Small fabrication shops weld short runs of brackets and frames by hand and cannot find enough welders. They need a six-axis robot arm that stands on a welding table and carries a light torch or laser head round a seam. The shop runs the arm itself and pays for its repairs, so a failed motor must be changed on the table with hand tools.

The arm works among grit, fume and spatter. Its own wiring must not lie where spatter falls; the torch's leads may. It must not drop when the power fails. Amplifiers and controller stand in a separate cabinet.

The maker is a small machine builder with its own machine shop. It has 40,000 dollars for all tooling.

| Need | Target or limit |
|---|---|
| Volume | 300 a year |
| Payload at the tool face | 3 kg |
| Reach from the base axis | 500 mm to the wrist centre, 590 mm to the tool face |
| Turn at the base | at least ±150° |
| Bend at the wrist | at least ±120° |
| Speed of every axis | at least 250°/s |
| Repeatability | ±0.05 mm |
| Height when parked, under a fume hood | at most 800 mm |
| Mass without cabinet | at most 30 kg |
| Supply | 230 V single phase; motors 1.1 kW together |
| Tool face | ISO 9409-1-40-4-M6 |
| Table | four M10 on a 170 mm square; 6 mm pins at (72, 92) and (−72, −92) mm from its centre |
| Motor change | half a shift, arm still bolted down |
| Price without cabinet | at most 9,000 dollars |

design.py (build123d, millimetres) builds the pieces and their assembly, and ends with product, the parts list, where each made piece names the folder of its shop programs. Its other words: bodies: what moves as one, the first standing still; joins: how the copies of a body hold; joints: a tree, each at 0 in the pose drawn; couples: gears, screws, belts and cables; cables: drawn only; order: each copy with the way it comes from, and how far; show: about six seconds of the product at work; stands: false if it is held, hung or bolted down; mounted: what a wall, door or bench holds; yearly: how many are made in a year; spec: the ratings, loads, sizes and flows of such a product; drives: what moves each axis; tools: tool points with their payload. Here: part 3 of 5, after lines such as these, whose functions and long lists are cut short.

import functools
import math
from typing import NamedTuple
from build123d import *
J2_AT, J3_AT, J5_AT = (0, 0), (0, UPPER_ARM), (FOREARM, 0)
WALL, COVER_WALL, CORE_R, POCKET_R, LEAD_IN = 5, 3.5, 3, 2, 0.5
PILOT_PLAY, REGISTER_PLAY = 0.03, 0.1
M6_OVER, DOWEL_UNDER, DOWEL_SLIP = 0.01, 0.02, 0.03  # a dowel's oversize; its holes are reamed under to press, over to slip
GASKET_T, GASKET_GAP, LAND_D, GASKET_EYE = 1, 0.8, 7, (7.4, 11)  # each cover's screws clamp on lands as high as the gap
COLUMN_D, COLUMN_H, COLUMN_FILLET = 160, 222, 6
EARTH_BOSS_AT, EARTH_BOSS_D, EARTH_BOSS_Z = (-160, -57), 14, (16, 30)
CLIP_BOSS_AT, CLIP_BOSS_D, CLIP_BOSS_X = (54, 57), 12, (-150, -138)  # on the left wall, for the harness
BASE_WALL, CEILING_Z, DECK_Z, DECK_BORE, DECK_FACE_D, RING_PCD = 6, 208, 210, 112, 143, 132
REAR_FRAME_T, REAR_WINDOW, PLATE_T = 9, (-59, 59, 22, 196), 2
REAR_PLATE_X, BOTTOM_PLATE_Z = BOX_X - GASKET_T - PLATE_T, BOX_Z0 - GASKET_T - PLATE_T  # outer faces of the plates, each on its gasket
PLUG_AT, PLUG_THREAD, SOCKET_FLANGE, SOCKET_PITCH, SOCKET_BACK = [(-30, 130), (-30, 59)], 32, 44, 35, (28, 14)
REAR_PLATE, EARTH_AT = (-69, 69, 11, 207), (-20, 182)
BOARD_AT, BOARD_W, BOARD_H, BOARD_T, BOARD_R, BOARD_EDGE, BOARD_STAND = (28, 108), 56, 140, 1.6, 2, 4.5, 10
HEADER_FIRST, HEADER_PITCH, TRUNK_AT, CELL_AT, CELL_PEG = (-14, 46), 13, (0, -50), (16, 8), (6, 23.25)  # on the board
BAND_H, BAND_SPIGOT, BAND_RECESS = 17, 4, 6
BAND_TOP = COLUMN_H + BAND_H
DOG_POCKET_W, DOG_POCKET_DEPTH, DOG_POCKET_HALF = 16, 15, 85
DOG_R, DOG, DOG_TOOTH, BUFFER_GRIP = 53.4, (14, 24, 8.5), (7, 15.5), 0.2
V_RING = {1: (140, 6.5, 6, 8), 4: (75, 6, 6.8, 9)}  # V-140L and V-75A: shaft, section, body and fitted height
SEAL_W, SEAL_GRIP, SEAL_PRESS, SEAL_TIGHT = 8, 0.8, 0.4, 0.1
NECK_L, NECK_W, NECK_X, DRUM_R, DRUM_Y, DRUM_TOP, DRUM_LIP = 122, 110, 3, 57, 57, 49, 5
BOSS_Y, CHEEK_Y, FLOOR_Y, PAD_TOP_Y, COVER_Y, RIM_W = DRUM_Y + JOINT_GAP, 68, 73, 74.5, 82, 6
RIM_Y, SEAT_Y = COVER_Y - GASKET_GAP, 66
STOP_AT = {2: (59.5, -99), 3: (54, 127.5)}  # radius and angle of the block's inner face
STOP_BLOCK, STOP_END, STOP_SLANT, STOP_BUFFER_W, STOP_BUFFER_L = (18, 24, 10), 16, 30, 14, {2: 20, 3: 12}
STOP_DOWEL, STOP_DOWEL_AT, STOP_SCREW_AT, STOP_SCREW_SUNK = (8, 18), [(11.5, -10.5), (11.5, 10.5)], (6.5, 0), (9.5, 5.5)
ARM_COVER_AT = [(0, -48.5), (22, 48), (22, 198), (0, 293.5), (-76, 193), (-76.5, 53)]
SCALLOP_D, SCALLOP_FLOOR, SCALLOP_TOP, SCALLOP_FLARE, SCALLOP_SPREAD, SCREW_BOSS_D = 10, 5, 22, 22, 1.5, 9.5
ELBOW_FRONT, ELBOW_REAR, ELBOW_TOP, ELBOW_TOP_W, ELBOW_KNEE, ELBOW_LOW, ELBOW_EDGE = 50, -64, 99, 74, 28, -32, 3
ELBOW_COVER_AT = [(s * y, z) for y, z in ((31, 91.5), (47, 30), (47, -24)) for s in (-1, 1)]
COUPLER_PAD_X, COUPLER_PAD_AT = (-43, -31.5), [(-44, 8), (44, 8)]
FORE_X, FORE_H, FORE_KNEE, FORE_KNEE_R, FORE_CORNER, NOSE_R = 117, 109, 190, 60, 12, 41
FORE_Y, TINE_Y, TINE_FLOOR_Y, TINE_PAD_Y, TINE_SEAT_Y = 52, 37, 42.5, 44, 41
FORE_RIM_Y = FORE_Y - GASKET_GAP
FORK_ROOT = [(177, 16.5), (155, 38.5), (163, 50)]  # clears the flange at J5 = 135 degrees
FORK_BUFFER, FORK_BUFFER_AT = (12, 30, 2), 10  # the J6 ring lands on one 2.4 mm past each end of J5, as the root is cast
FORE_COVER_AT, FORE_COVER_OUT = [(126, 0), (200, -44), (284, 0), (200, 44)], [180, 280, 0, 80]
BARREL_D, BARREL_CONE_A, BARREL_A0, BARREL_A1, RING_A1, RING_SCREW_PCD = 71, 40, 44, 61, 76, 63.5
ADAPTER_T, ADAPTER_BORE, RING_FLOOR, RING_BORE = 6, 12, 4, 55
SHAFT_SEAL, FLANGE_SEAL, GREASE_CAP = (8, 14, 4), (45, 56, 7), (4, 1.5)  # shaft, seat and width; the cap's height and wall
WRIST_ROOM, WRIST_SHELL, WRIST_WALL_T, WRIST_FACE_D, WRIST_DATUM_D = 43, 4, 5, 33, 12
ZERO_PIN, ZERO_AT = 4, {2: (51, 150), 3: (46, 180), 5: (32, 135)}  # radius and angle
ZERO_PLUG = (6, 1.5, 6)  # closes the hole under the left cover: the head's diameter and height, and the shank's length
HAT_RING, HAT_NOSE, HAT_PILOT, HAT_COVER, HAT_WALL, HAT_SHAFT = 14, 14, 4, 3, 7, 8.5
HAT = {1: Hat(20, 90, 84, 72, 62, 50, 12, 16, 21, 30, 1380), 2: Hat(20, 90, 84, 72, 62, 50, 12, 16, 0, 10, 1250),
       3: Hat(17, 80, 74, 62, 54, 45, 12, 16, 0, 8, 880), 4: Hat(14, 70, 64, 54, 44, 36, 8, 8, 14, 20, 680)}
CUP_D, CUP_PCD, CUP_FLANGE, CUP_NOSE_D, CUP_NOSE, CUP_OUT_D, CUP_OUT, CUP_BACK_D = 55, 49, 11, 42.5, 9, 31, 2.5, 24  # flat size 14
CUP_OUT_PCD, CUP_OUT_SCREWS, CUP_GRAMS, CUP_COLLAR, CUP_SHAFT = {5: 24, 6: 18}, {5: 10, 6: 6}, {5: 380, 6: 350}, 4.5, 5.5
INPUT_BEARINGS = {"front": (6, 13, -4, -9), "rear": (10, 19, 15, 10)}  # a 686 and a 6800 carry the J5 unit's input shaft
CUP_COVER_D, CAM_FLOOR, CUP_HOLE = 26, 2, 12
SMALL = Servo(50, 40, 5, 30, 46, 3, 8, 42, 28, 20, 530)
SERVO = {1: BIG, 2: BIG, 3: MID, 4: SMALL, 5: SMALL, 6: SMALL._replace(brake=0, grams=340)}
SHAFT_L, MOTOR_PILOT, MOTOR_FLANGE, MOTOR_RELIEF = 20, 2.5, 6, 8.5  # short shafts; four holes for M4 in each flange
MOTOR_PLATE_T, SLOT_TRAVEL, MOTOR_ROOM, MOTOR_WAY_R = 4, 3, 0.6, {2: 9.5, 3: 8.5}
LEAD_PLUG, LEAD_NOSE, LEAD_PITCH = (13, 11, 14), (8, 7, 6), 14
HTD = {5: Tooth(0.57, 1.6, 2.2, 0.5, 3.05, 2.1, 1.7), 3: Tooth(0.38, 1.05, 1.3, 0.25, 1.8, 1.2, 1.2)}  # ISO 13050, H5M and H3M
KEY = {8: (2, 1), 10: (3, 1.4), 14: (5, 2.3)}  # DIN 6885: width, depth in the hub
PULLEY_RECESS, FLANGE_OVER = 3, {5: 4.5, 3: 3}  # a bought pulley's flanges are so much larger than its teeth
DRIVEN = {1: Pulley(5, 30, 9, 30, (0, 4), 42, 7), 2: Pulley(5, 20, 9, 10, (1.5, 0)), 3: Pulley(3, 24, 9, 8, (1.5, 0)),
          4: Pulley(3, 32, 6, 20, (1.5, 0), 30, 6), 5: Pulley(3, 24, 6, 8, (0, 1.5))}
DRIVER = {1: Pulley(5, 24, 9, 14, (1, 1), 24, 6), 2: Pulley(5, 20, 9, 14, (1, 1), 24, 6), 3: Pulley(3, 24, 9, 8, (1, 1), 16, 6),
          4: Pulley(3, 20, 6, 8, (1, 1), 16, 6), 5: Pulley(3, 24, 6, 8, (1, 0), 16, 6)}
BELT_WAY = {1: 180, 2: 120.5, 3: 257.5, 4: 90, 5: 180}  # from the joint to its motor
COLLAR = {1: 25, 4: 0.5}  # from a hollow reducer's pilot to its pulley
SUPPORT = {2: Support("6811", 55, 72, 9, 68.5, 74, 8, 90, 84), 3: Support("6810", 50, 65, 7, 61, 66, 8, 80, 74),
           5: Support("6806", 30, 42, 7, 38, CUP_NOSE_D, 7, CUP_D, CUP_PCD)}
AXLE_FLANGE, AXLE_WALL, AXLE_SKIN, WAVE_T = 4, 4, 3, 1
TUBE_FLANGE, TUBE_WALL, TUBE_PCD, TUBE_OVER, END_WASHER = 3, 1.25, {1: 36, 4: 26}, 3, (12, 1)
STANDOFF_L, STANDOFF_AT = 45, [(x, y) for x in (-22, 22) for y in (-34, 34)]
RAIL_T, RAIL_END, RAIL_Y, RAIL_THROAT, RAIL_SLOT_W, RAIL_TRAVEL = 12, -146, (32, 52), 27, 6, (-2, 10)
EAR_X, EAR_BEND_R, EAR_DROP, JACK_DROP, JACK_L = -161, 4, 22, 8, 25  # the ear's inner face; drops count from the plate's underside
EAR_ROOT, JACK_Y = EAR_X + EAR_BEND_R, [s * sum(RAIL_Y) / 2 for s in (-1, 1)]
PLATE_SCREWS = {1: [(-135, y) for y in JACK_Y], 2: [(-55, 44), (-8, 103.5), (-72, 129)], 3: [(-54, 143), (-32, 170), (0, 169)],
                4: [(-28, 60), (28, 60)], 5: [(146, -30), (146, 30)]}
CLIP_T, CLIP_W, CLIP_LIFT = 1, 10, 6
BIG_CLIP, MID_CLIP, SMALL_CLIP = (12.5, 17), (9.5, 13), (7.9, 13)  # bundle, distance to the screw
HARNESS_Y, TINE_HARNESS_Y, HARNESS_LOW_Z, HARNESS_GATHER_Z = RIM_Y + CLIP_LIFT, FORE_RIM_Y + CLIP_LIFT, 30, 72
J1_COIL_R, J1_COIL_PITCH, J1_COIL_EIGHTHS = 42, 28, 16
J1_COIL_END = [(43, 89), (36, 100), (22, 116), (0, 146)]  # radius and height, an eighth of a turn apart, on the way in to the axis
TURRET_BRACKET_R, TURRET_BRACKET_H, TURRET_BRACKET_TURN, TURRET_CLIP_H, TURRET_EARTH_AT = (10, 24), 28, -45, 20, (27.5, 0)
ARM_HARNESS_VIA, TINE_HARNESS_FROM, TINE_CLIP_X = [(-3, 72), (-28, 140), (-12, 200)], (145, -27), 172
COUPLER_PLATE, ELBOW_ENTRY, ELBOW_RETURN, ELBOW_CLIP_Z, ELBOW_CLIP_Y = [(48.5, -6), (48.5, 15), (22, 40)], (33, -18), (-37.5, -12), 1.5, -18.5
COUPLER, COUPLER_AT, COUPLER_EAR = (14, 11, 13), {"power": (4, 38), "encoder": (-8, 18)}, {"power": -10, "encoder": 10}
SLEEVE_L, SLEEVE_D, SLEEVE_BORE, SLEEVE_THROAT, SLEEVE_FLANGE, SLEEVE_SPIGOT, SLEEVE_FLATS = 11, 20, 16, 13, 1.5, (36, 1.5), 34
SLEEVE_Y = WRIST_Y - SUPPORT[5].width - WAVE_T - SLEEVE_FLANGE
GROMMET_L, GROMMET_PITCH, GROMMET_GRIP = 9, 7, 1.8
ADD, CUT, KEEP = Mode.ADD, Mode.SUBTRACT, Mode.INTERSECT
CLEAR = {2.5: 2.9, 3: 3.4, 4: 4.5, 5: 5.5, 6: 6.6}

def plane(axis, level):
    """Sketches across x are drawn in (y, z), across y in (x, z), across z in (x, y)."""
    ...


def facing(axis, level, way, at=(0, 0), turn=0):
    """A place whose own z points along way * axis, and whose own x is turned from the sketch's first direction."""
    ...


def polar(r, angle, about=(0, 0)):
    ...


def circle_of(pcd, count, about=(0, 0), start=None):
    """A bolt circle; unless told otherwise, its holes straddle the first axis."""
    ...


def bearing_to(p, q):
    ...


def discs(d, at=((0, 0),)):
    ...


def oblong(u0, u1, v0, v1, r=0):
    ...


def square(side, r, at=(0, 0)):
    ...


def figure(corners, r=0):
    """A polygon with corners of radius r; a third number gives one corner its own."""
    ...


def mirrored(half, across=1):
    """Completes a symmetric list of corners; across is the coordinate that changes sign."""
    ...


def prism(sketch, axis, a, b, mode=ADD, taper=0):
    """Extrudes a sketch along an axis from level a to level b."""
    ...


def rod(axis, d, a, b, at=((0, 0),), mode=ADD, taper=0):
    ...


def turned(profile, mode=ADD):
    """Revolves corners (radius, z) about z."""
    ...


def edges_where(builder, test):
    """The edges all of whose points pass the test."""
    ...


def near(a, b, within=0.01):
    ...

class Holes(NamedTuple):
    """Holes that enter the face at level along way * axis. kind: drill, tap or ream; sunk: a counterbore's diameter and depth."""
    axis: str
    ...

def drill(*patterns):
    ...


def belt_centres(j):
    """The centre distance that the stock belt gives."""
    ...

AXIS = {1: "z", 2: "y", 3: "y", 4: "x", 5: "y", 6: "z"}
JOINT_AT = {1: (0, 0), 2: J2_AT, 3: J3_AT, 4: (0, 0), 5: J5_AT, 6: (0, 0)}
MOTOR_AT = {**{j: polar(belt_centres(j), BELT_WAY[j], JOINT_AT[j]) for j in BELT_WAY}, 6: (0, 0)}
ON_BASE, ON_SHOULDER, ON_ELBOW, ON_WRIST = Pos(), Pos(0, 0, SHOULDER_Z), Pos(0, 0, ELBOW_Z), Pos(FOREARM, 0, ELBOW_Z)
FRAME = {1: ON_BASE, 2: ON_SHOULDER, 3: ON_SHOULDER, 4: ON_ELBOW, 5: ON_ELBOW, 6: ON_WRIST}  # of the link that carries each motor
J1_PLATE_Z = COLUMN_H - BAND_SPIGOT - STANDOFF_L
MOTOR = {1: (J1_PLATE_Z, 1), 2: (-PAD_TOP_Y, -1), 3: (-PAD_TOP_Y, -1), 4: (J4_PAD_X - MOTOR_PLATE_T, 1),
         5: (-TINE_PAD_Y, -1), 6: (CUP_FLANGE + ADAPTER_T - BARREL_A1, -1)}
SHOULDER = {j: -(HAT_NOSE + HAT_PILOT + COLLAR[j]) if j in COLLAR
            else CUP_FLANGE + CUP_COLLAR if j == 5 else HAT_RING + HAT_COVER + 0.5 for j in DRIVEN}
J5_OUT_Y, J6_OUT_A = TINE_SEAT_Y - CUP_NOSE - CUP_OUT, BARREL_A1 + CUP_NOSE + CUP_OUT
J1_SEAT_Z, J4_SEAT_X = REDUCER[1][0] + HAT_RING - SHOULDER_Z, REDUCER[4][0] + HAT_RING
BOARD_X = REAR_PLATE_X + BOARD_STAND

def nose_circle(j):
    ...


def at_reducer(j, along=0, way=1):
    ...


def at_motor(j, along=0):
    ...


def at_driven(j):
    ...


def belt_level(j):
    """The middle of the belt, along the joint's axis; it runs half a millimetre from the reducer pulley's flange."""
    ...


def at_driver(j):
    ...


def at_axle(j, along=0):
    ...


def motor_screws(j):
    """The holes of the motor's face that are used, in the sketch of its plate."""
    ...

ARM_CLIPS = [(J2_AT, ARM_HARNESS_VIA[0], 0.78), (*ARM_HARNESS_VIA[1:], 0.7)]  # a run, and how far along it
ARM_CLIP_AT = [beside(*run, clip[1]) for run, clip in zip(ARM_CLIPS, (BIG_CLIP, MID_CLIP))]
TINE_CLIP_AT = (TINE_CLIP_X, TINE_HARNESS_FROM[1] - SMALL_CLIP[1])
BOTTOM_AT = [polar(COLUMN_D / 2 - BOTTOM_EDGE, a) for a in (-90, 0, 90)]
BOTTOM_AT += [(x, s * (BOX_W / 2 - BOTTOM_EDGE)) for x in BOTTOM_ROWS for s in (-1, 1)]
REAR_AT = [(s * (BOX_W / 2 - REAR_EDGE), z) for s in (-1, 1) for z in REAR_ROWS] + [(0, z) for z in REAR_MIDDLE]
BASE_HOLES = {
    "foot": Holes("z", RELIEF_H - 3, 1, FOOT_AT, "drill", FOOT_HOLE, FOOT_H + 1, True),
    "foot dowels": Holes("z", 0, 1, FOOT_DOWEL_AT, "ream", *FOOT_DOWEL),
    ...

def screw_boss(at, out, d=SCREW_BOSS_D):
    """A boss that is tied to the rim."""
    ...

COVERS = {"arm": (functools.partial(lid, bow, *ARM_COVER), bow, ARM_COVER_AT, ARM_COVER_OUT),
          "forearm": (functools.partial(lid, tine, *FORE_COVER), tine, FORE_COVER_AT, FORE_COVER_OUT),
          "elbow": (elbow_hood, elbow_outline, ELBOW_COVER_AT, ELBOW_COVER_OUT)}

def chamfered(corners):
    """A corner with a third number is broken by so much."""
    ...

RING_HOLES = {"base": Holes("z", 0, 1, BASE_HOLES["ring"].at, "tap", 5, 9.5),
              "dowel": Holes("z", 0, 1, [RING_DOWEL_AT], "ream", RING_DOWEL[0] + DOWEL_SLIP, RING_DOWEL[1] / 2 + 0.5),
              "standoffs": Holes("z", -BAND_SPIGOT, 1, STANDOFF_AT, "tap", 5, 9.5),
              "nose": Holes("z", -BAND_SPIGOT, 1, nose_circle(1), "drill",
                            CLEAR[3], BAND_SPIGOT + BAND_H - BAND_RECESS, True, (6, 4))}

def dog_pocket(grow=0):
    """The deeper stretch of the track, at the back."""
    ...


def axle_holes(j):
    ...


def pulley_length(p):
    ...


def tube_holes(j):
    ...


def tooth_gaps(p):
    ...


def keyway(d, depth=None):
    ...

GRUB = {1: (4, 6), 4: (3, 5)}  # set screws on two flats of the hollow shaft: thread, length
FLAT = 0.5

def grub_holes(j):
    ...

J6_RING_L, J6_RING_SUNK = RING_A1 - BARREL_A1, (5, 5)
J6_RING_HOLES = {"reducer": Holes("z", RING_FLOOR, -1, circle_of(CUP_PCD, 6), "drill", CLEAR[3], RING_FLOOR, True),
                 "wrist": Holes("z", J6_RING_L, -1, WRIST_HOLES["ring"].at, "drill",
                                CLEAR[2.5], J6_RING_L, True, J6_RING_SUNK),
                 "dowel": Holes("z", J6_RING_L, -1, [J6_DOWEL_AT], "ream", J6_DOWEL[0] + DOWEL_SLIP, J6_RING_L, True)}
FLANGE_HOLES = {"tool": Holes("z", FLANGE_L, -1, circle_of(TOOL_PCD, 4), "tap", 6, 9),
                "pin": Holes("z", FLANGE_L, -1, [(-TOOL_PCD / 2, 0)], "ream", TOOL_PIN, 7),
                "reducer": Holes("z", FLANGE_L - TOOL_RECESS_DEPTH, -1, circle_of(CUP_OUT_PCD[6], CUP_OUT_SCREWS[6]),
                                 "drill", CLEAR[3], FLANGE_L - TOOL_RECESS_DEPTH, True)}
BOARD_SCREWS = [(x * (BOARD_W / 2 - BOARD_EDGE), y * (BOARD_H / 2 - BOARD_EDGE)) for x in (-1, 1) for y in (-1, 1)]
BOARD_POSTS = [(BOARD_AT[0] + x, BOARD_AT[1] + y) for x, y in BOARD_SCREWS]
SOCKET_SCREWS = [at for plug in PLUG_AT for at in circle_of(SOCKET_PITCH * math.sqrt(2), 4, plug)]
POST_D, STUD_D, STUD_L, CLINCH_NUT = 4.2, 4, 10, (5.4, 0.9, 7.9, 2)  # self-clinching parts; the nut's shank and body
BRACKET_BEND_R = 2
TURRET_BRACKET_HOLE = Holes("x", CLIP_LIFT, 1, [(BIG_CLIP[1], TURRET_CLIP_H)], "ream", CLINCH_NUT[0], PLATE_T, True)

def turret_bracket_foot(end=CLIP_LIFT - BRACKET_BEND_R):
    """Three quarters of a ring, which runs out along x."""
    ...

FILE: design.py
def make_turret_bracket():
    """Lies under the screws of the J1 tube, and holds the harness between the twists of J1 and J2."""
    start, back = CLIP_LIFT - BRACKET_BEND_R - 1, CLIP_LIFT + PLATE_T
    with BuildPart() as p:
        prism(turret_bracket_foot(), "z", 0, PLATE_T)
        prism(figure([(start, 0), (back, 0, BRACKET_BEND_R + PLATE_T), (back, TURRET_BRACKET_H), (CLIP_LIFT, TURRET_BRACKET_H),
                      (CLIP_LIFT, PLATE_T, BRACKET_BEND_R), (start, PLATE_T)]), "y", *TURRET_BRACKET_R)
        drill(TURRET_BRACKET_HOLE)
    return p.part


ELBOW_CLIP_AT = [(ELBOW_ENTRY[0] - MID_CLIP[1], ELBOW_CLIP_Z), (ELBOW_CLIP_Y, ELBOW_RETURN[1] + SMALL_CLIP[1])]
COUPLER_SCREWS = [(y + COUPLER[2] / 2, z + COUPLER_EAR[kind]) for kind, (y, z) in COUPLER_AT.items()]
COUPLER_PLATE_HOLES = Holes("z", 0, 1, ELBOW_CLIP_AT + COUPLER_SCREWS, "ream", CLINCH_NUT[0], PLATE_T, True)


def coupler_flat():
    with BuildSketch() as s:
        add(figure(mirrored(COUPLER_PLATE, 0), 3))
        add(discs(CLEAR[4], COUPLER_PAD_AT), mode=CUT)
    return s.sketch


def make_coupler_plate():
    with BuildPart() as p:
        prism(coupler_flat(), "z", 0, PLATE_T)
        drill(COUPLER_PLATE_HOLES)
    return p.part


def gasket_flat(cover):
    _, outline, screws, outs = COVERS[cover]
    with BuildSketch() as s:
        add(outline(0.7))
        add(outline(WALL), mode=CUT)
        for at, out in zip(screws, outs):
            add(screw_boss(at, out, GASKET_EYE[1]))
        add(outline(0.7), mode=KEEP)
        add(discs(GASKET_EYE[0], screws), mode=CUT)
    return s.sketch


@functools.cache
def make_gasket(cover):
    """Squeezed by a fifth when the cover's lands seat."""
    with BuildPart() as p:
        prism(gasket_flat(cover), "z", 0, GASKET_T)
    return p.part


def make_encoder_board():
    """Gathers the six encoder leads, and keeps their turn counts alive from a lithium cell."""
    with BuildPart() as p:
        prism(oblong(-BOARD_W / 2, BOARD_W / 2, -BOARD_H / 2, BOARD_H / 2, BOARD_R), "z", 0, BOARD_T)
        rod("z", 3.2, 0, BOARD_T, BOARD_SCREWS, CUT)
        pegs = [(CELL_AT[0] + s * CELL_PEG[0], CELL_AT[1] + s * CELL_PEG[1]) for s in (-1, 1)]
        rod("z", 2.6, 0, BOARD_T, pegs, CUT)  # for an AA cell holder
    return p.part


# ================================================================ bought units

ROLLER, ROLLER_Z, HAT_TOOTH_R = 2.4, 6, 1.27  # the teeth lie on a tenth of an inch of diameter for each unit of size


def solid_of(profile, *holes):
    with BuildPart() as p:
        turned(chamfered(profile))
        drill(*holes)
    return p.part


def plain(h):
    """A bought unit's tapped holes are drawn to the thread's depth."""
    return h._replace(kind="drill")


def hat_threads(j):
    return Holes("z", -HAT_NOSE, 1, nose_circle(j), "tap", 3, 6.5)


def cover_threads(j):
    return Holes("z", HAT_RING + HAT_COVER, -1, circle_of(TUBE_PCD[j], 2) + [TURRET_EARTH_AT] * (j == 1), "tap", 3, 5, True)


def end_thread(j):
    return Holes("z", SHOULDER[j] + (CUP_SHAFT if j == 5 else HAT_SHAFT), -1, [(0, 0)], "tap", 4, 8)


def make_flexspline(j):
    """The large ring with its back cover and the flexible hat; z = 0 is the ring's face toward the nose."""
    h = HAT[j]
    r, race, pitch, back = (h.ring_d - PILOT_PLAY) / 2, h.nose_d / 2 + 0.1, h.size * HAT_TOOTH_R, HAT_RING + HAT_COVER
    hole, cover = h.bore / 2 if h.bore else h.shaft_d / 2 + 2.1, 0.35 * h.ring_d
    return solid_of([(race, 0), (r, 0, 0.3), (r, HAT_RING, 0.3), (cover, HAT_RING), (cover, back, 0.5),
                     (hole, back), (hole, back - 5), (pitch - 0.6, back - 5), (pitch - 0.6, -8), (pitch, -8),
                     (pitch, back - 5), (race, back - 5), (race, ROLLER_Z + ROLLER),
                     (race + ROLLER, ROLLER_Z), (race, ROLLER_Z - ROLLER)],
                    Holes("z", 0, 1, circle_of(h.ring_pcd, h.screws), "drill", CLEAR[3], HAT_RING, True),
                    *([plain(cover_threads(j))] if h.bore else []))


def make_crossed_rollers(j):
    race = HAT[j].nose_d / 2 + 0.1
    return solid_of([(race, ROLLER_Z - ROLLER), (race + ROLLER, ROLLER_Z), (race, ROLLER_Z + ROLLER), (race - ROLLER, ROLLER_Z)])


def make_circular_spline(j):
    h = HAT[j]
    r, pitch, pilot = h.nose_d / 2, h.size * HAT_TOOTH_R + 0.05, (h.pilot_d - PILOT_PLAY) / 2
    hole, tip = h.shaft_d / 2 + 1.6 if h.bore else 0, -HAT_NOSE - HAT_PILOT
    return solid_of([(hole, tip), (pilot, tip, LEAD_IN), (pilot, -HAT_NOSE), (r, -HAT_NOSE, LEAD_IN),
                     (r, ROLLER_Z - ROLLER), (r - ROLLER, ROLLER_Z), (r, ROLLER_Z + ROLLER),
                     (r, 11.5), (pitch, 11.5), (pitch, -9), (hole, -9)], plain(hat_threads(j)))


def keyed_end(j, d):
    """A solid input shaft with its key and tapped end."""
    end = end_thread(j).level
    turned(chamfered([(0, SHOULDER[j]), ((d - 0.01) / 2, SHOULDER[j]), ((d - 0.01) / 2, end, 0.3), (0, end)]))
    prism(keyway(d, KEY[d][1] - 0.1), "z", SHOULDER[j], end - 0.5)
    drill(plain(end_thread(j)))


def make_wave_generator(j):
    h = HAT[j]
    cam, r = h.size * HAT_TOOTH_R - 0.65, (h.shaft_d - 0.01) / 2
    with BuildPart() as p:
        if h.bore:
            end, collar = SHOULDER[j] - pulley_length(DRIVEN[j]), h.shaft_d / 2 + 1.5
            turned(chamfered([(h.bore / 2, end), (r, end, 0.3), (r, SHOULDER[j]), (collar, SHOULDER[j]),
                              (collar, -7), (cam, -7), (cam, 1), (r, 1), (r, 11.5), (h.bore / 2, 11.5)]))
            prism(oblong(h.shaft_d / 2 - FLAT, r + 1, -r, r), "z", SHOULDER[j], end, CUT)
            prism(oblong(-r, r, FLAT - h.shaft_d / 2, -r - 1), "z", SHOULDER[j], end, CUT)
        else:
            collar = h.shaft_d / 2 + 2
            turned([(0, -7), (cam, -7), (cam, 1), (collar, 1), (collar, SHOULDER[j]), (0, SHOULDER[j])])
            keyed_end(j, h.shaft_d)
    return p.part


CUP_PITCH_R, CUP_TIP = 17.8, -CUP_NOSE - CUP_OUT


J6_SHAFT_END = CUP_FLANGE + ADAPTER_T - SHAFT_L
J6_END_THREAD = Holes("z", SHAFT_L, -1, [(0, 0)], "tap", 3, 8)


def cup_threads(j):
    return Holes("z", CUP_TIP, 1, circle_of(CUP_OUT_PCD[j], CUP_OUT_SCREWS[j]), "tap", 3, 6)


def make_cup_housing(j):
    """Circular spline and outer race of the flat wrist reducer; z = 0 is its flange's face toward the output.
    J6's back is open for the motor; J5's is closed by the seat of a sealed bearing."""
    r, nose, hole = (CUP_D - PILOT_PLAY) / 2, (CUP_NOSE_D - PILOT_PLAY) / 2, CUP_OUT_D / 2 + 0.05
    _, seat, top, floor = INPUT_BEARINGS["rear"]
    back = [(CUP_BACK_D / 2, CUP_FLANGE), (CUP_BACK_D / 2, 9)] if j == 6 else [
        (CUP_COVER_D / 2, CUP_FLANGE), (CUP_COVER_D / 2, top, 0.3), (seat / 2, top), (seat / 2, floor), (seat / 2 - 1, floor), (seat / 2 - 1, 9)]
    return solid_of([(hole, -CUP_NOSE), (nose, -CUP_NOSE, LEAD_IN), (nose, 0), (r, 0, 0.3), (r, CUP_FLANGE, 0.3), *back,
                     (CUP_PITCH_R + 0.05, 9), (CUP_PITCH_R + 0.05, -4.8), (hole, -4.8)],
                    Holes("z", 0, 1, circle_of(CUP_PCD, 6), "drill", CLEAR[3], CUP_FLANGE, True))


def make_cup_output(j):
    """J5's holds the front bearing of the input shaft; J6's is open for the end screw, and a rubber cap closes it."""
    r, (_, seat, top, floor) = (CUP_OUT_D - PILOT_PLAY) / 2, INPUT_BEARINGS["front"]
    middle = [(CUP_HOLE / 2, top), (CUP_HOLE / 2, CUP_TIP)] if j == 6 else [(seat / 2, top), (seat / 2, floor), (0, floor), (0, CUP_TIP)]
    return solid_of([(r, CUP_TIP, 0.3), (r, -4.7), (CUP_PITCH_R, -4.7), (CUP_PITCH_R, 8),
                     (CUP_PITCH_R - 0.6, 8), (CUP_PITCH_R - 0.6, top), *middle], plain(cup_threads(j)))


def make_input_bearing(end):
    # With its balls, its seals and both rings
    return ring(*INPUT_BEARINGS[end])


def make_cup_wave_generator(j):
    """J5's is one piece with its input shaft. J6's has a blind keyed bore, whose floor an end screw clamps to the motor's shaft."""
    cam = [(7, J6_SHAFT_END), (7, 2), (CUP_PITCH_R - 0.65, 2), (CUP_PITCH_R - 0.65, 8)]
    with BuildPart() as p:
        if j == 5:
            (front, _, shoulder, tip), (rear, _, _, floor) = INPUT_BEARINGS.values()
            front, rear = (front - PILOT_PLAY) / 2, (rear - PILOT_PLAY) / 2
            turned([(0, tip + 0.5), (front, tip + 0.5), (front, shoulder + 0.05), (4, shoulder + 0.05), (4, J6_SHAFT_END), *cam,
                    (6, 8), (6, floor - 0.05), (rear, floor - 0.05), (rear, SHOULDER[j]), (0, SHOULDER[j])])
            keyed_end(j, DRIVEN[j].bore)
        else:
            boss, end, hole = CUP_HOLE / 2 - 1, J6_SHAFT_END - CAM_FLOOR, CLEAR[3] / 2
            turned(chamfered([(hole, end), (boss, end), (boss, J6_SHAFT_END - 0.2), (7, J6_SHAFT_END - 0.2), *cam[1:],
                              (SMALL.shaft_d / 2, 8, 0.3), (SMALL.shaft_d / 2, J6_SHAFT_END), (hole, J6_SHAFT_END)]))
            prism(Rot(0, 0, 180) * keyway(SMALL.shaft_d), "z", J6_SHAFT_END, 8, CUT)
    return p.part


def corner_reliefs(m, a, b):
    """The way for the flange's screws and their key."""
    for at in circle_of(m.pcd, 4):
        prism(screw_boss(at, bearing_to((0, 0), at), MOTOR_RELIEF), "z", a, b, CUT)


def lead_at(m, k):
    """Where the power (0) and encoder (1) sockets lie on the motor's back."""
    return (k - 0.5) * LEAD_PITCH, m.frame / 2 - LEAD_PLUG[1] / 2 - 0.5


def lead_nose(at=(0, 0), tight=0):
    """Keyed by one cut corner."""
    u, v = (LEAD_NOSE[0] + tight) / 2, (LEAD_NOSE[1] + tight) / 2
    return figure([(at[0] + x, at[1] + y) for x, y in ((-u, -v), (u, -v), (u, v - 2), (u - 2, v), (-u, v))])


def sockets(m, level):
    for k in (0, 1):
        prism(lead_nose(lead_at(m, k)), "z", level, level + LEAD_NOSE[2], CUT)


@functools.cache
def make_stator(m):
    """z = 0 is the motor's face, and the shaft points along +z."""
    with BuildPart() as p:
        prism(square(m.frame, m.corner), "z", 0, -m.stator)
        turned(chamfered([(0, 0), ((m.pilot_d - PILOT_PLAY) / 2, 0),
                          ((m.pilot_d - PILOT_PLAY) / 2, MOTOR_PILOT, 0.3), (0, MOTOR_PILOT)]))
        rod("z", m.shaft_d + 0.05, MOTOR_PILOT, -m.stator, mode=CUT)
        rod("z", m.frame / 2 + 1, -10, 8 - m.stator, mode=CUT)
        rod("z", CLEAR[4], 0, -MOTOR_FLANGE, circle_of(m.pcd, 4), CUT)
        corner_reliefs(m, -MOTOR_FLANGE, -m.stator)
        if not m.brake:
            sockets(m, -m.stator)
    return p.part


@functools.cache
def make_rotor(m):
    with BuildPart() as p:
        turned(chamfered([(0, -m.stator - m.brake - 8), ((m.shaft_d - 0.01) / 2, -m.stator - m.brake - 8),
                          ((m.shaft_d - 0.01) / 2, SHAFT_L, 0.3), (0, SHAFT_L)]))
        rod("z", m.frame / 2, -10.5, 8.5 - m.stator)
        prism(keyway(m.shaft_d, KEY[m.shaft_d][1] - 0.1), "z", 8, SHAFT_L - 0.5)
        if m == SERVO[6]:
            drill(plain(J6_END_THREAD))
    return p.part


@functools.cache
def make_brake(m):
    with BuildPart() as p:
        prism(square(m.frame, m.corner + 1), "z", -m.stator, -m.stator - m.brake)
        rod("z", m.shaft_d + 1, -m.stator, -m.stator - m.brake, mode=CUT)
        corner_reliefs(m, -m.stator, -m.stator - m.brake)
        sockets(m, -m.stator - m.brake)
    return p.part


@functools.cache
def make_encoder(m):
    back = -m.stator - m.brake
    with BuildPart() as p:
        prism(oblong(1 - m.frame / 2, m.frame / 2 - 1, 1 - m.frame / 2, m.frame / 2 - LEAD_PLUG[1] - 1.5, m.corner),
              "z", back, back - m.encoder)
        chamfer(edges_where(p, lambda v: near(v.Z, back - m.encoder)), 1.5)
        corner_reliefs(m, back, back - m.encoder)
        rod("z", m.shaft_d + 1, back, back - 9, mode=CUT)
    return p.part


@functools.cache
def make_lead_plug():
    with BuildPart() as p:
        prism(oblong(-LEAD_PLUG[0] / 2, LEAD_PLUG[0] / 2, -LEAD_PLUG[1] / 2, LEAD_PLUG[1] / 2, 2), "z", 0, -LEAD_PLUG[2])
        prism(lead_nose(tight=0.06), "z", 0, LEAD_NOSE[2])
    return p.part


def at_lead(j, k):
    return at_motor(j, -SERVO[j].stator - SERVO[j].brake) * Pos(*lead_at(SERVO[j], k))


def driver_thread(j):
    p = DRIVER[j]
    return Holes("x", -p.hub_d / 2, 1, [(0, p.hub / 2)], "tap", SERVO[j].set_screw, (p.hub_d - p.bore) / 2, True)


def make_motor_pulley(j):
    p = DRIVER[j]
    first = p.hub + p.flanges[0]
    last = first + p.belt + 1
    end = last + p.flanges[1]
    with BuildPart() as b:
        rod("z", p.tip_d, first, last)
        prism(tooth_gaps(p), "z", first, last, CUT)
        rod("z", p.hub_d, 0, p.hub)
        rod("z", p.tip_d + FLANGE_OVER[p.pitch], p.hub, first)
        if p.flanges[1]:
            rod("z", p.tip_d + FLANGE_OVER[p.pitch], last, end)
        rod("z", p.bore, 0, end, mode=CUT)
        prism(keyway(p.bore), "z", 0, end, CUT)
        drill(plain(driver_thread(j)))
    return b.part


def make_belt(j):
    """About the joint's pulley, with the motor toward +x; teeth are drawn on the free spans."""
    big, small, centres = DRIVEN[j].tip_d / 2, DRIVER[j].tip_d / 2, belt_centres(j)
    *_, wide, deep, back = HTD[DRIVEN[j].pitch]
    normal = math.degrees(math.acos((big - small) / centres))

    def loop(out):
        a, b = polar(big + out, normal), polar(small + out, normal, (centres, 0))
        with BuildSketch() as s:
            with BuildLine():
                ThreePointArc(a, (-big - out, 0), (a[0], -a[1]))
                Line((a[0], -a[1]), (b[0], -b[1]))
                ThreePointArc((b[0], -b[1]), (centres + small + out, 0), b)
                Line(b, a)
            make_face()
        return s.sketch

    first = polar(big - deep + wide / 2, normal)
    teeth = [polar(t, normal - 90, first) for t in range(12, int(centres) - 11, DRIVEN[j].pitch)]
    with BuildSketch() as band:
        add(loop(back))
        add(loop(0), mode=CUT)
        add(discs(wide, [(x, s * y) for x, y in teeth for s in (-1, 1)]))
    with BuildPart() as p:
        prism(band.sketch, "z", -DRIVEN[j].belt / 2, DRIVEN[j].belt / 2)
    return p.part


def at_belt(j):
    return FRAME[j] * facing(AXIS[j], belt_level(j), 1, JOINT_AT[j], BELT_WAY[j])


def ring(inside, outside, high, low=0):
    return solid_of([(inside / 2, low), (outside / 2, low), (outside / 2, high), (inside / 2, high)])


def raceway(s, play):
    """The groove in which the balls hold the two rings together."""
    r, middle = s.bore / 2 + 0.15 * (s.outside - s.bore) + play, s.width / 2
    return [(r, middle - 1.6), (r - 0.8, middle - 0.6), (r - 0.8, middle + 0.6), (r, middle + 1.6)]


def make_inner_ring(j):
    s = SUPPORT[j]
    track = raceway(s, 0)
    return solid_of([(s.bore / 2, 0, 0.3), (track[0][0], 0), *track, (track[0][0], s.width), (s.bore / 2, s.width, 0.3)])


def make_outer_ring(j):
    """With the balls and both seals."""
    s = SUPPORT[j]
    track, land, r = raceway(s, 0.02), s.outside / 2 - 0.17 * (s.outside - s.bore), s.outside / 2
    return solid_of([(track[0][0], 0.3), (land, 0.3), (land, 0), (r, 0, 0.3), (r, s.width, 0.3),
                     (land, s.width), (land, s.width - 0.3), (track[0][0], s.width - 0.3), *track[::-1]])


def make_wave_spring(j):
    # It stands 2.5 high when free, and is drawn flat at its working height
    return ring(SUPPORT[j].shoulder_d - 2, SUPPORT[j].outside - 0.4, WAVE_T)


def make_v_ring(j):
    # Free, it is a tenth smaller and its lip stands 2 higher; drawn just tight in its groove and on the next link
    shaft, section, body, fitted = V_RING[j]
    tip = fitted + SEAL_PRESS
    corners = [(-SEAL_GRIP, 0), (section - 2, 0), (section, body - 1), (2, body - 0.5),
               (section, tip - 1), (section - 0.4, tip), (-SEAL_GRIP, body)]
    return solid_of([(shaft / 2 + r, z) for r, z in corners])


def make_shaft_seal(shaft, seat, wide):
    # z = 0 is its closed back. Drawn just tight in its seat and on its shaft, without its spring
    r, rim = shaft / 2, seat / 2
    wall, lip = (rim - r) / 4, 0.4 * (rim - r)
    return solid_of([(r + 0.4, 0), (rim + SEAL_TIGHT, 0, 0.4), (rim + SEAL_TIGHT, wide, 0.3), (rim - wall, wide), (rim - wall, wall),
                     (r + lip, wall), (r + lip, 0.9 * wide), (r + 0.5, 0.9 * wide), (r - 2 * SEAL_TIGHT, 0.7 * wide), (r + 0.4, 0.4 * wide)])


def make_grease_cap():
    """z = 0 is its closed face; the end screw's head lies in its hollow."""
    r, (high, wall) = CUP_HOLE / 2 + SEAL_TIGHT, GREASE_CAP
    return solid_of([(0, 0), (r, 0, 0.3), (r, high, LEAD_IN), (r - wall, high), (r - wall, wall), (0, wall)])


def make_zero_plug():
    """z = 0 lies under its head; it is pulled out for mastering."""
    r, (head, high, long) = ZERO_PIN / 2 + SEAL_TIGHT, ZERO_PLUG
    return solid_of([(0, -long), (r, -long, 0.4), (r, 0), (head / 2, 0), (head / 2, high, 0.3), (0, high)])


def make_o_ring(inside, cord):
    with BuildPart() as p:
        Torus((inside + cord) / 2, cord / 2)
    return p.part


@functools.cache
def make_cable_clip(bundle, reach):
    """Its screw is on z; the loop lies toward -x."""
    with BuildPart() as p:
        rod("y", bundle + 2 * CLIP_T, -CLIP_W / 2, CLIP_W / 2, [(-reach, CLIP_LIFT)])
        prism(oblong(-reach, CLIP_W / 2, -CLIP_W / 2, CLIP_W / 2, 2), "z", 0, 2 * CLIP_T)
        rod("y", bundle, -CLIP_W, CLIP_W, [(-reach, CLIP_LIFT)], CUT)
        rod("z", CLEAR[4], 0, 2 * CLIP_T, mode=CUT)
    return p.part


SOCKET_T, SOCKET_L, PLUG_NUT = 3, 20, 6
PLUG_SHELL = [(19, PLUG_NUT, 1), (19, 27, 1), (16, 27), (16, 32), (26.5, 32, 0.5),
              (26.5, 39), (24.5, 46), (18, 81), (20, 81, 1), (20, 93, 1.5)]
PLUG_MOUTH, PLUG_CLAMP_AT = [(11, 93, 1), (11, 60), (0, 60)], [(-14.5, 87), (14.5, 87)]
PLUG_KNURL = (53.8, 60, 32, 40)  # circle, number and ends of its grooves


SOCKET_NUTS = Holes("z", -PLATE_T, -1, circle_of(SOCKET_PITCH * math.sqrt(2), 4), "tap", 3, 2 * SOCKET_T, True)


@functools.cache
def make_socket():
    """z = 0 is the connector plate's outer face. The flange lies inside, so the socket stays on the harness when the plate is off."""
    with BuildPart() as p:
        prism(square(SOCKET_FLANGE, 4), "z", -PLATE_T, -PLATE_T - SOCKET_T)
        rod("z", 6.5, -PLATE_T, -PLATE_T - SOCKET_NUTS.depth, SOCKET_NUTS.at)
        rod("z", PLUG_THREAD, -PLATE_T, SOCKET_L)
        rod("z", SOCKET_BACK[0], -PLATE_T, -SOCKET_BACK[1])
        rod("z", PLUG_THREAD - 5, SOCKET_L, PLUG_NUT, mode=CUT)
        drill(SOCKET_NUTS)
    return p.part


@functools.cache
def make_plug():
    """Coupling nut, tapered backshell and cable clamp."""
    r = PLUG_THREAD / 2
    with BuildPart() as p:
        turned(chamfered([(0, SOCKET_L), (r, SOCKET_L), (r, PLUG_NUT), *PLUG_SHELL, *PLUG_MOUTH]))
        rod("y", 7, 8, 25, PLUG_CLAMP_AT, CUT)
        pcd, count, a, b = PLUG_KNURL
        rod("z", 1.5, a, b, circle_of(pcd, count), CUT)
    return p.part


STANDOFF_AF, STANDOFF_STUD, LUG_T, LUG_L, BENT_LUG, TOOTHED_WASHER = 8, 8, 0.8, 16, (6.5, 11), (4.3, 8, 0.5)


def make_standoff():
    with BuildPart() as p:
        with BuildSketch():
            RegularPolygon(STANDOFF_AF / 2, 6, major_radius=False)
        extrude(amount=STANDOFF_L)
        rod("z", 5, 0, -STANDOFF_STUD)
        rod("z", 5, STANDOFF_L, STANDOFF_L - 12, mode=CUT)
    return p.part


def make_earth_stud():
    return solid_of([(0, 0), (STUD_D / 2, 0), (STUD_D / 2, STUD_L, 0.45), (0, STUD_L)])


def make_lock_nut():
    with BuildPart() as p:
        with BuildSketch():
            RegularPolygon(3.5, 6, major_radius=False)
        extrude(amount=3.2)
        turned([(0, 3.2), (3.3, 3.2), (2.8, 5), (0, 5)])
        rod("z", STUD_D, 0, 5, mode=CUT)
    return p.part


def make_clinch_nut():
    shank, sunk, body, high = CLINCH_NUT
    return solid_of([(2, -sunk), (shank / 2, -sunk), (shank / 2, 0), (body / 2, 0), (body / 2, high), (2, high)])


def coupler_section(inset=0):
    u, v = COUPLER[0] / 2 - inset, COUPLER[1] / 2 - inset
    return figure([(-u, -v), (u, -v), (u, v - 2), (u - 2, v), (-u, v)])


def make_coupler_socket(kind):
    """z = 0 is the face at which the two halves meet; keyed by one cut corner, and screwed down by an ear."""
    ear, seat = (COUPLER_EAR[kind], -COUPLER[2] / 2), COUPLER[0] / 2
    with BuildPart() as p:
        prism(coupler_section(), "z", 0, -COUPLER[2])
        prism(screw_boss(ear, bearing_to(ear, (0, ear[1])), 9), "x", seat - PLATE_T, seat)
        rod("x", CLEAR[4], seat - PLATE_T, seat, [ear], CUT)
        prism(coupler_section(1.2), "z", 0, -LEAD_NOSE[2], CUT)
    return p.part


def make_coupler_plug():
    with BuildPart() as p:
        prism(coupler_section(), "z", 0, COUPLER[2])
        prism(coupler_section(1.17), "z", 0, -LEAD_NOSE[2])
    return p.part


@functools.cache
def make_earth_lug():
    with BuildPart() as p:
        rod("z", 8, 0, LUG_T)
        prism(oblong(0, 9, -2, 2), "z", 0, LUG_T)
        rod("x", 4, 8, LUG_L, [(0, 2)])
        rod("z", 4.3, 0, 1, mode=CUT)
    return p.part


def make_bent_lug():
    with BuildPart() as p:
        rod("z", 6.5, 0, LUG_T)
        prism(oblong(0, BENT_LUG[0], -1.5, 1.5), "z", 0, LUG_T)
        rod("z", 4, 0, BENT_LUG[1], [(BENT_LUG[0], 0)])
        rod("z", 3.2, 0, 1, mode=CUT)
    return p.part


@functools.cache
def make_dowel(d, length):
    r = (d + M6_OVER) / 2
    return solid_of([(0, 0), (r, 0, d / 10), (r, length, d / 10), (0, length)])


@functools.cache
def make_pad(long, wide, high):
    with BuildPart() as p:
        prism(oblong(-long / 2, long / 2, -wide / 2, wide / 2), "z", 0, high)
    return p.part

def make_dog_buffer():
    # A straight cut of bar, drawn as it lies squeezed into the pocket
    with BuildPart() as p:
        prism(dog_pocket(BUFFER_GRIP), "z", -DOG[2] / 2, DOG[2] / 2)
        prism(oblong(-COLUMN_D, COLUMN_D, DOG[1] / 2 - BUFFER_GRIP, COLUMN_D), "z", -DOG[2], DOG[2], KEEP)
    return p.part


def make_grommet():
    # It is slit to each hole, so that it goes over the leads, and is drawn free: the sleeve squeezes it on to them
    with BuildPart() as p:
        rod("z", SLEEVE_BORE + GROMMET_GRIP, 0, GROMMET_L)
        for d, s in ((POWER_D[6], 1), (SIGNAL_D, -1)):
            rod("z", d, 0, GROMMET_L, [(s * GROMMET_PITCH / 2, 0)], CUT)
    return p.part


CAP_HEAD = {2.5: (4.5, 2), 3: (5.5, 2.5), 4: (7, 3), 5: (8.5, 4), 6: (10, 5)}  # head, key


@functools.cache
def make_screw(standard, d, length):
    """Origin under the head, shank toward -z; a set screw's origin is its top."""
    with BuildPart() as p:
        shank = [(0, -length), (d / 2, -length, 0.12 * d), (d / 2, 0)]
        if standard == "ISO4762":
            top, key = d, CAP_HEAD[d][1]
            turned(chamfered([*shank, (CAP_HEAD[d][0] / 2, 0), (CAP_HEAD[d][0] / 2, top, d / 10), (0, top)]))
        elif standard == "ISO7380":
            top, key = 0.55 * d, 0.625 * d
            turned(chamfered([*shank, (0.95 * d, 0), (0.95 * d, 0.15 * top), (0.86 * d, 0.4 * top), (0.39 * d, top), (0, top)]))
        else:
            top, key = 0, d / 2
            turned(chamfered([*shank, (0, 0)]))
        with BuildSketch(Plane.XY.offset(top)):
            RegularPolygon(key / 2, 6, major_radius=False)
        extrude(amount=-0.5 * d, mode=CUT)
    return p.part


# ================================================================ screws

class Fixing(NamedTuple):
    standard: str
    d: float
    length: float
    body: str
    places: list


def heads(frame, axis, level, way, at):
    """Heads that bear on the level and look along way * axis."""
    return [frame * facing(axis, level, way, a) for a in at]


def cap(d, length, body, *where):
    return Fixing("ISO4762", d, length, body, heads(*where))


def button(d, length, body, *where):
    return Fixing("ISO7380", d, length, body, heads(*where))


CARRIER = {1: "base", 2: "upper arm", 3: "upper arm", 4: "elbow", 5: "forearm", 6: "wrist"}  # of each motor
RING_SIDE = {1: "turret", 2: "upper arm", 3: "upper arm", 4: "forearm", 5: "forearm", 6: "wrist"}  # of each reducer
NOSE_SIDE = {1: "base", 2: "turret", 3: "elbow", 4: "elbow", 5: "wrist", 6: "flange"}
SIDES = {"right": -1, "left": 1}
WASHER = {4: (4.3, 9, 0.8), 5: (5.3, 10, 1)}
AT_REAR = facing("x", REAR_PLATE_X, 1)
AT_BOARD = facing("x", BOARD_X, 1, BOARD_AT)
AT_PLUGS = [facing("x", REAR_PLATE_X, -1, at, 180) for at in PLUG_AT]
AT_J6_RING, AT_FLANGE = ON_WRIST * facing("z", -BARREL_A1, -1), ON_WRIST * facing("z", -J6_OUT_A, -1)
AT_ADAPTER = at_reducer(6, CUP_FLANGE)
AT_BASE_CLIP = facing("x", CLIP_BOSS_X[0], -1, CLIP_BOSS_AT)
AT_ARM_CLIPS = [ON_SHOULDER * facing("y", RIM_Y, 1, at, bearing_to(*run[:2]) + 90) for at, run in zip(ARM_CLIP_AT, ARM_CLIPS)]
AT_TINE_CLIP = ON_ELBOW * facing("y", FORE_RIM_Y, 1, TINE_CLIP_AT, -90)
AT_TURRET_BRACKET = at_reducer(1, HAT_RING + HAT_COVER + TUBE_FLANGE) * Rot(0, 0, TURRET_BRACKET_TURN)
AT_TURRET_CLIP = AT_TURRET_BRACKET * facing("x", CLIP_LIFT, -1, TURRET_BRACKET_HOLE.at[0])
COUPLER_PLATE_X = COUPLER_PAD_X[0] - PLATE_T
AT_ELBOW_CLIPS = [ON_ELBOW * facing("x", COUPLER_PLATE_X, -1, at, turn) for at, turn in zip(ELBOW_CLIP_AT, (180, 90))]
AT_COUPLERS = {kind: ON_ELBOW * facing("y", y, -1, (COUPLER_PLATE_X - COUPLER[0] / 2, z)) for kind, (y, z) in COUPLER_AT.items()}
AT_CLIP_NUTS = [AT_TURRET_BRACKET * facing("x", CLIP_LIFT + PLATE_T, 1, TURRET_BRACKET_HOLE.at[0]),
                *heads(ON_ELBOW, "x", COUPLER_PAD_X[0], 1, COUPLER_PLATE_HOLES.at)]
AT_SLEEVE = ON_WRIST * facing("y", SLEEVE_Y, 1)
AT_ZERO_PLUGS = [frame * facing("y", floor, 1, polar(*ZERO_AT[j], JOINT_AT[j]))
                 for j, frame, floor in ((2, ON_SHOULDER, FLOOR_Y), (3, ON_SHOULDER, FLOOR_Y), (5, ON_ELBOW, TINE_FLOOR_Y))]
DOG_Z = BAND_TOP - DOG_POCKET_DEPTH
AT_STOPS = {j: frame * facing("y", DRUM_Y, 1, polar(*STOP_AT[j]), STOP_AT[j][1]) for j, frame in ((2, ON_SHOULDER), (3, ON_ELBOW))}
AT_STOP_BUFFERS = {j: [at * Pos(*polar(STOP_END / 2, s * STOP_SLANT, (0, s * STOP_BLOCK[1] / 2))) * Rot(0, 0, s * STOP_SLANT)
                       * Pos(0, s * STOP_BUFFER_L[j] / 2) for s in (-1, 1)] for j, at in AT_STOPS.items()}
AT_STOP_DOWELS = [at * Pos(*place, -STOP_DOWEL[1] / 2) for at in AT_STOPS.values() for place in STOP_DOWEL_AT]
FORK_SLANT = bearing_to(*FORK_ROOT[:2])
AT_FORK_BUFFERS = [ON_ELBOW * Rot(roll, 0, 0) * facing("y", 0, 1, polar(FORK_BUFFER_AT, FORK_SLANT, FORK_ROOT[0]), FORK_SLANT) * Rot(-90, 0, 0)
                   for roll in (0, 180)]
AT_STANDOFFS = heads(ON_BASE, "z", COLUMN_H - BAND_SPIGOT, -1, STANDOFF_AT)
AT_POSTS = heads(ON_BASE, "x", REAR_PLATE_X, 1, BOARD_POSTS)
AT_EARTH, AT_BASE_EARTH = facing("x", REAR_PLATE_X + PLATE_T, 1, EARTH_AT), facing("z", EARTH_BOSS_Z[0], -1, EARTH_BOSS_AT)
AT_TURRET_EARTH = at_reducer(1, HAT_RING + HAT_COVER) * facing("z", 0, 1, TURRET_EARTH_AT, -90)
EARTH_STACK = TOOTHED_WASHER[2] + 2 * LUG_T  # a toothed washer on bare metal, and two lugs
AT_LUGS = [at * Pos(0, 0, TOOTHED_WASHER[2] + k * LUG_T) * Rot(0, 0, turn)
           for at, turns in ((AT_EARTH, (180, 235)), (AT_BASE_EARTH, (200, 300))) for k, turn in enumerate(turns)]


def at_plate(j):
    return FRAME[j] * Location(plane(AXIS[j], MOTOR[j][0])) * Pos(*MOTOR_AT[j])


def plate_washers(j):
    """J1's and J4's plates are screwed from the motor's side, J1's through its rail."""
    level, way = MOTOR[j]
    if j in COLLAR:
        return heads(FRAME[j], AXIS[j], level - RAIL_T * (j == 1), -way, PLATE_SCREWS[j])
    return heads(FRAME[j], AXIS[j], level + way * MOTOR_PLATE_T, way, PLATE_SCREWS[j])


def at_gasket(cover_y):
    return facing("y", cover_y - math.copysign(GASKET_GAP / 2, cover_y) + GASKET_T / 2, -1)


def at_end_washer(j):
    return at_driven(j) * Pos(0, 0, pulley_length(DRIVEN[j]) - PULLEY_RECESS)


def motor_fixing(j):
    level, way = MOTOR[j]
    return cap(4, 10, CARRIER[j], FRAME[j], AXIS[j], level - way * MOTOR_FLANGE, -way, motor_screws(j))


def joint_fixings(j):
    """The screws of a belt-driven joint."""
    m, (size, long) = SERVO[j], (5, 20) if j == 1 else (4, 12)
    reach = (DRIVER[j].bore - 0.01) / 2 + m.set_screw + 1
    out = {"motor screw": motor_fixing(j),
           "tension screw": Fixing("ISO4762", size, long, CARRIER[j], [w * Pos(0, 0, WASHER[size][2]) for w in plate_washers(j)]),
           "motor set screw": Fixing("ISO4026", m.set_screw, m.set_screw + 1, f"J{j} rotor",
                                     heads(at_driver(j), "x", -reach, -1, driver_thread(j).at))}
    if j in COLLAR:
        h, (d, length) = HAT[j], GRUB[j]
        out["reducer screw"] = cap(3, 20, RING_SIDE[j], at_reducer(j), "z", 0, -1, circle_of(h.ring_pcd, h.screws))
        grip = TUBE_FLANGE + PLATE_T * (j == 1)
        out["tube screw"] = cap(3, grip + 5, RING_SIDE[j], at_reducer(j), "z", HAT_RING + HAT_COVER + grip, 1, tube_holes(j).at)
        out["pulley set screw"] = Fixing("ISO4026", d, length, f"J{j} input",
                                         [at_driven(j) * facing(g.axis, h.shaft_d / 2 - FLAT + length, 1, g.at[0])
                                          for g in grub_holes(j)])
    else:
        ring_at = circle_of(HAT[j].ring_pcd, HAT[j].screws) if j in HAT else circle_of(CUP_PCD, 6)
        high, length = (HAT_RING, 20) if j in HAT else (CUP_FLANGE, 16)
        out["reducer screw"] = cap(3, length, RING_SIDE[j], at_reducer(j), "z", high, 1, ring_at)
        out["axle screw"] = cap(3, 10, RING_SIDE[j], at_axle(j), "z", AXLE_FLANGE, 1, axle_holes(j).at)
        out["pulley screw"] = button(4, 8, f"J{j} input", at_end_washer(j), "z", END_WASHER[1], 1, [(0, 0)])
    if j == 5:
        out["output screw"] = cap(3, 10, NOSE_SIDE[j], at_reducer(j), "z", CUP_TIP - WRIST_WALL_T, -1, cup_threads(j).at)
    else:
        grip = RING_HOLES["nose"].depth - RING_HOLES["nose"].sunk[1] if j == 1 else HAT_WALL
        out["nose screw"] = cap(3, grip + 5, NOSE_SIDE[j], at_reducer(j), "z", -HAT_NOSE - grip, -1, hat_threads(j).at)
    return {f"J{j} {name}": fixing for name, fixing in out.items()}


SCREWS = {
    **{name: fixing for j in DRIVEN for name, fixing in joint_fixings(j).items()},
    **{f"J{j} stop screw": cap(5, 12, NOSE_SIDE[j], at, "z", STOP_BLOCK[2] - STOP_SCREW_SUNK[1], 1, [STOP_SCREW_AT])
       for j, at in AT_STOPS.items()},
    "J1 ring screw": cap(5, 20, "base", ON_BASE, "z", DECK_Z, -1, BASE_HOLES["ring"].at),
    "J1 rail screw": cap(5, 20, "base", ON_BASE, "z", J1_PLATE_Z - RAIL_T, -1, STANDOFF_AT),
    "J1 jack screw": cap(5, JACK_L, "base", ON_BASE, "x", RAIL_END - JACK_L, -1, [(y, J1_PLATE_Z - JACK_DROP) for y in JACK_Y]),
    "J6 motor screw": motor_fixing(6),
    "J6 end screw": cap(3, 8, "J6 rotor", at_reducer(6), "z", J6_SHAFT_END - CAM_FLOOR, -1, [(0, 0)]),
    "J6 reducer screw": cap(3, 20, "wrist", AT_J6_RING, "z", RING_FLOOR, 1, J6_RING_HOLES["reducer"].at),
    "J6 ring screw": cap(2.5, 16, "wrist", AT_J6_RING, "z", J6_RING_L - J6_RING_SUNK[1], 1, J6_RING_HOLES["wrist"].at),
    "Flange screw": cap(3, 12, "flange", AT_FLANGE, "z", FLANGE_HOLES["reducer"].level, 1, FLANGE_HOLES["reducer"].at),
    **{f"Arm cover screw {side}": cap(4, 12, "upper arm", ON_SHOULDER, "y", s * (COVER_Y + SCALLOP_FLOOR), s, ARM_COVER_AT)
       for side, s in SIDES.items()},
    **{f"Forearm cover screw {side}": cap(4, 12, "forearm", ON_ELBOW, "y", s * (FORE_Y + SCALLOP_FLOOR), s, FORE_COVER_AT)
       for side, s in SIDES.items()},
    "Elbow cover screw": cap(4, 12, "elbow", ON_ELBOW, "x", ELBOW_REAR - GASKET_GAP - SCALLOP_FLOOR, -1, ELBOW_COVER_AT),
    "Connector plate screw": button(4, 8, "base", ON_BASE, "x", REAR_PLATE_X, -1, REAR_AT),
    "Bottom plate screw": button(4, 8, "base", ON_BASE, "z", BOTTOM_PLATE_Z, -1, BOTTOM_AT),
    "Socket screw": button(3, 8, "base", ON_BASE, "x", REAR_PLATE_X, -1, SOCKET_SCREWS),
    "Board screw": cap(3, 8, "base", AT_BOARD, "z", BOARD_T, 1, BOARD_SCREWS),
    "Base earth screw": cap(4, 10, "base", AT_BASE_EARTH, "z", EARTH_STACK, 1, [(0, 0)]),
    "Turret earth screw": cap(3, 5, "turret", AT_TURRET_EARTH, "z", LUG_T, 1, [(0, 0)]),
    "Coupler plate screw": button(4, 8, "elbow", ON_ELBOW, "x", COUPLER_PLATE_X, -1, COUPLER_PAD_AT),
    "Coupler screw": button(4, 6, "elbow", ON_ELBOW, "x", COUPLER_PLATE_X - PLATE_T, -1, COUPLER_SCREWS),
    **{f"{name} clip screw": Fixing("ISO7380", 4, length, body, [c * Pos(0, 0, 2 * CLIP_T) for c in clips])
       for name, length, body, clips in (("Base", 8, "base", [AT_BASE_CLIP]), ("Turret", 6, "turret", [AT_TURRET_CLIP]),
                                         ("Arm", 8, "upper arm", AT_ARM_CLIPS), ("Elbow", 6, "elbow", AT_ELBOW_CLIPS),
                                         ("Forearm", 8, "forearm", [AT_TINE_CLIP]))}}


def screws(name):
    f = SCREWS[name]
    return [place * make_screw(f.standard, f.d, f.length) for place in f.places]


# ================================================================ harness

POWER_D, SIGNAL_D, TRUNK_D, EARTH_D = {1: 4.5, 2: 4.5, 3: 3.5, 4: 3.5, 5: 3.5, 6: 3.5}, 3, 6, 2.8
# Each lead's place in the bundle, power before encoder: in the three large clips, in the two middle ones and in the two small ones
BIG_LAY = {6: ((2.35, 3.9), (3.35, -3.4)), 5: ((-1.2, 4.1), (0.85, -1.7)), 4: ((-3.9, 1.8), (0.7, -4.75)),
           3: ((-2.45, -3.85), (0.45, 1.3)), 2: ((4.05, 0.25), (-1.8, -0.55)), "earth": ((-4.6, -1.4),)}
MID_LAY = {6: ((2.6, 1.6), (2.75, -1.85)), 5: ((-0.55, 3), (0.1, -0.45)), 4: ((-3, 0.5), (-1.85, -2.75))}
SMALL_LAY = {6: ((-1.75, -1.35), (-1.5, 1.9)), 5: ((1.75, -1.35), (1.5, 1.9))}
BEND_R, DROP_X, ELBOW_HARNESS_X = 18, CLIP_BOSS_X[0] - CLIP_LIFT, COUPLER_PLATE_X - CLIP_LIFT
DROP_Y, EARTH_TURN_Z, J4_LEAD_X, J5_LEAD_TURN = CLIP_BOSS_AT[0] - BIG_CLIP[1], (82, 304), -63, (193, 7)


def on(body, frame, *points):
    return [(body, (frame * Pos(*p)).position) for p in points]


def gripped(body, clip_at, clip, way=1):
    """Both ends of a clip's loop."""
    return on(body, clip_at, *((-clip[1], s * way * CLIP_W / 2, CLIP_LIFT) for s in (-1, 1)))


def on_arm(*places):
    return on("upper arm", ON_SHOULDER, *((x, HARNESS_Y, z) for x, z in places))


def column_coil():
    """Corners that round off into the coil about J1, and into its way in to the axis."""
    turns = [(J1_COIL_R / math.cos(math.pi / 8), HARNESS_LOW_Z + n * J1_COIL_PITCH / 8) for n in range(J1_COIL_EIGHTHS)]
    return on("base", ON_BASE, *((*polar(r, 90 - 45 * (n + 0.5)), z) for n, (r, z) in enumerate(turns + J1_COIL_END)))


# The bundle's middle: down through the base's clip, round the coil, up to the turret, up the left cheek, and round to the couplers
IN_COLUMN = [*on("base", ON_BASE, (DROP_X, DROP_Y, HARNESS_GATHER_Z)), *gripped("base", AT_BASE_CLIP, BIG_CLIP),
             *on("base", ON_BASE, (DROP_X, DROP_Y, HARNESS_LOW_Z)), *column_coil(), *gripped("turret", AT_TURRET_CLIP, BIG_CLIP, -1)]
TO_BRIDGE = [*IN_COLUMN, *on("turret", ON_SHOULDER, (0, 0, 0)), *on_arm(J2_AT),
             *gripped("upper arm", AT_ARM_CLIPS[0], BIG_CLIP), *on_arm(ARM_HARNESS_VIA[0])]
SPINE = [*TO_BRIDGE, *on_arm(ARM_HARNESS_VIA[1]), *gripped("upper arm", AT_ARM_CLIPS[1], MID_CLIP), *on_arm(ARM_HARNESS_VIA[2], J3_AT),
         *on("elbow", ON_ELBOW, (-4, *ELBOW_ENTRY), (ELBOW_HARNESS_X, *ELBOW_ENTRY)), *gripped("elbow", AT_ELBOW_CLIPS[0], MID_CLIP)]
# From the couplers through J4, under the J5 motor, and out along the left tine
WRIST_SPINE = [*on("elbow", ON_ELBOW, (ELBOW_HARNESS_X, ELBOW_RETURN[0], 0), (ELBOW_HARNESS_X, *ELBOW_RETURN)),
               *gripped("elbow", AT_ELBOW_CLIPS[1], SMALL_CLIP),
               *on("elbow", ON_ELBOW, (ELBOW_HARNESS_X, 0, ELBOW_RETURN[1]), (MOTOR[4][0] - 10, 0, 0)),
               *on("forearm", ON_ELBOW, (J4_SEAT_X + 20, 0, 0), (FORE_X + 9, 0, TINE_HARNESS_FROM[1]),
                   *((TINE_HARNESS_FROM[0], y, TINE_HARNESS_FROM[1]) for y in (0, TINE_HARNESS_Y))),
               *gripped("forearm", AT_TINE_CLIP, SMALL_CLIP, -1)]


def strand(spine, lay):
    """The spine's corners, for a lead that keeps its place in the bundle; lay is that place on the first run, which is upright."""
    ways, off, out = [(b - a).normalized() for (_, a), (_, b) in zip(spine, spine[1:])], Vector(*lay, 0), []
    for (body, p), before, after in zip(spine, [ways[0], *ways], [*ways, ways[-1]]):
        mitre = (before + after).normalized()
        corner = off - before * (off.dot(mitre) / before.dot(mitre))
        out.append((body, p + corner))
        off = corner - after * corner.dot(after)
    return out


def up_the_arm(lay):
    return strand(SPINE[::-1], lay)[::-1]
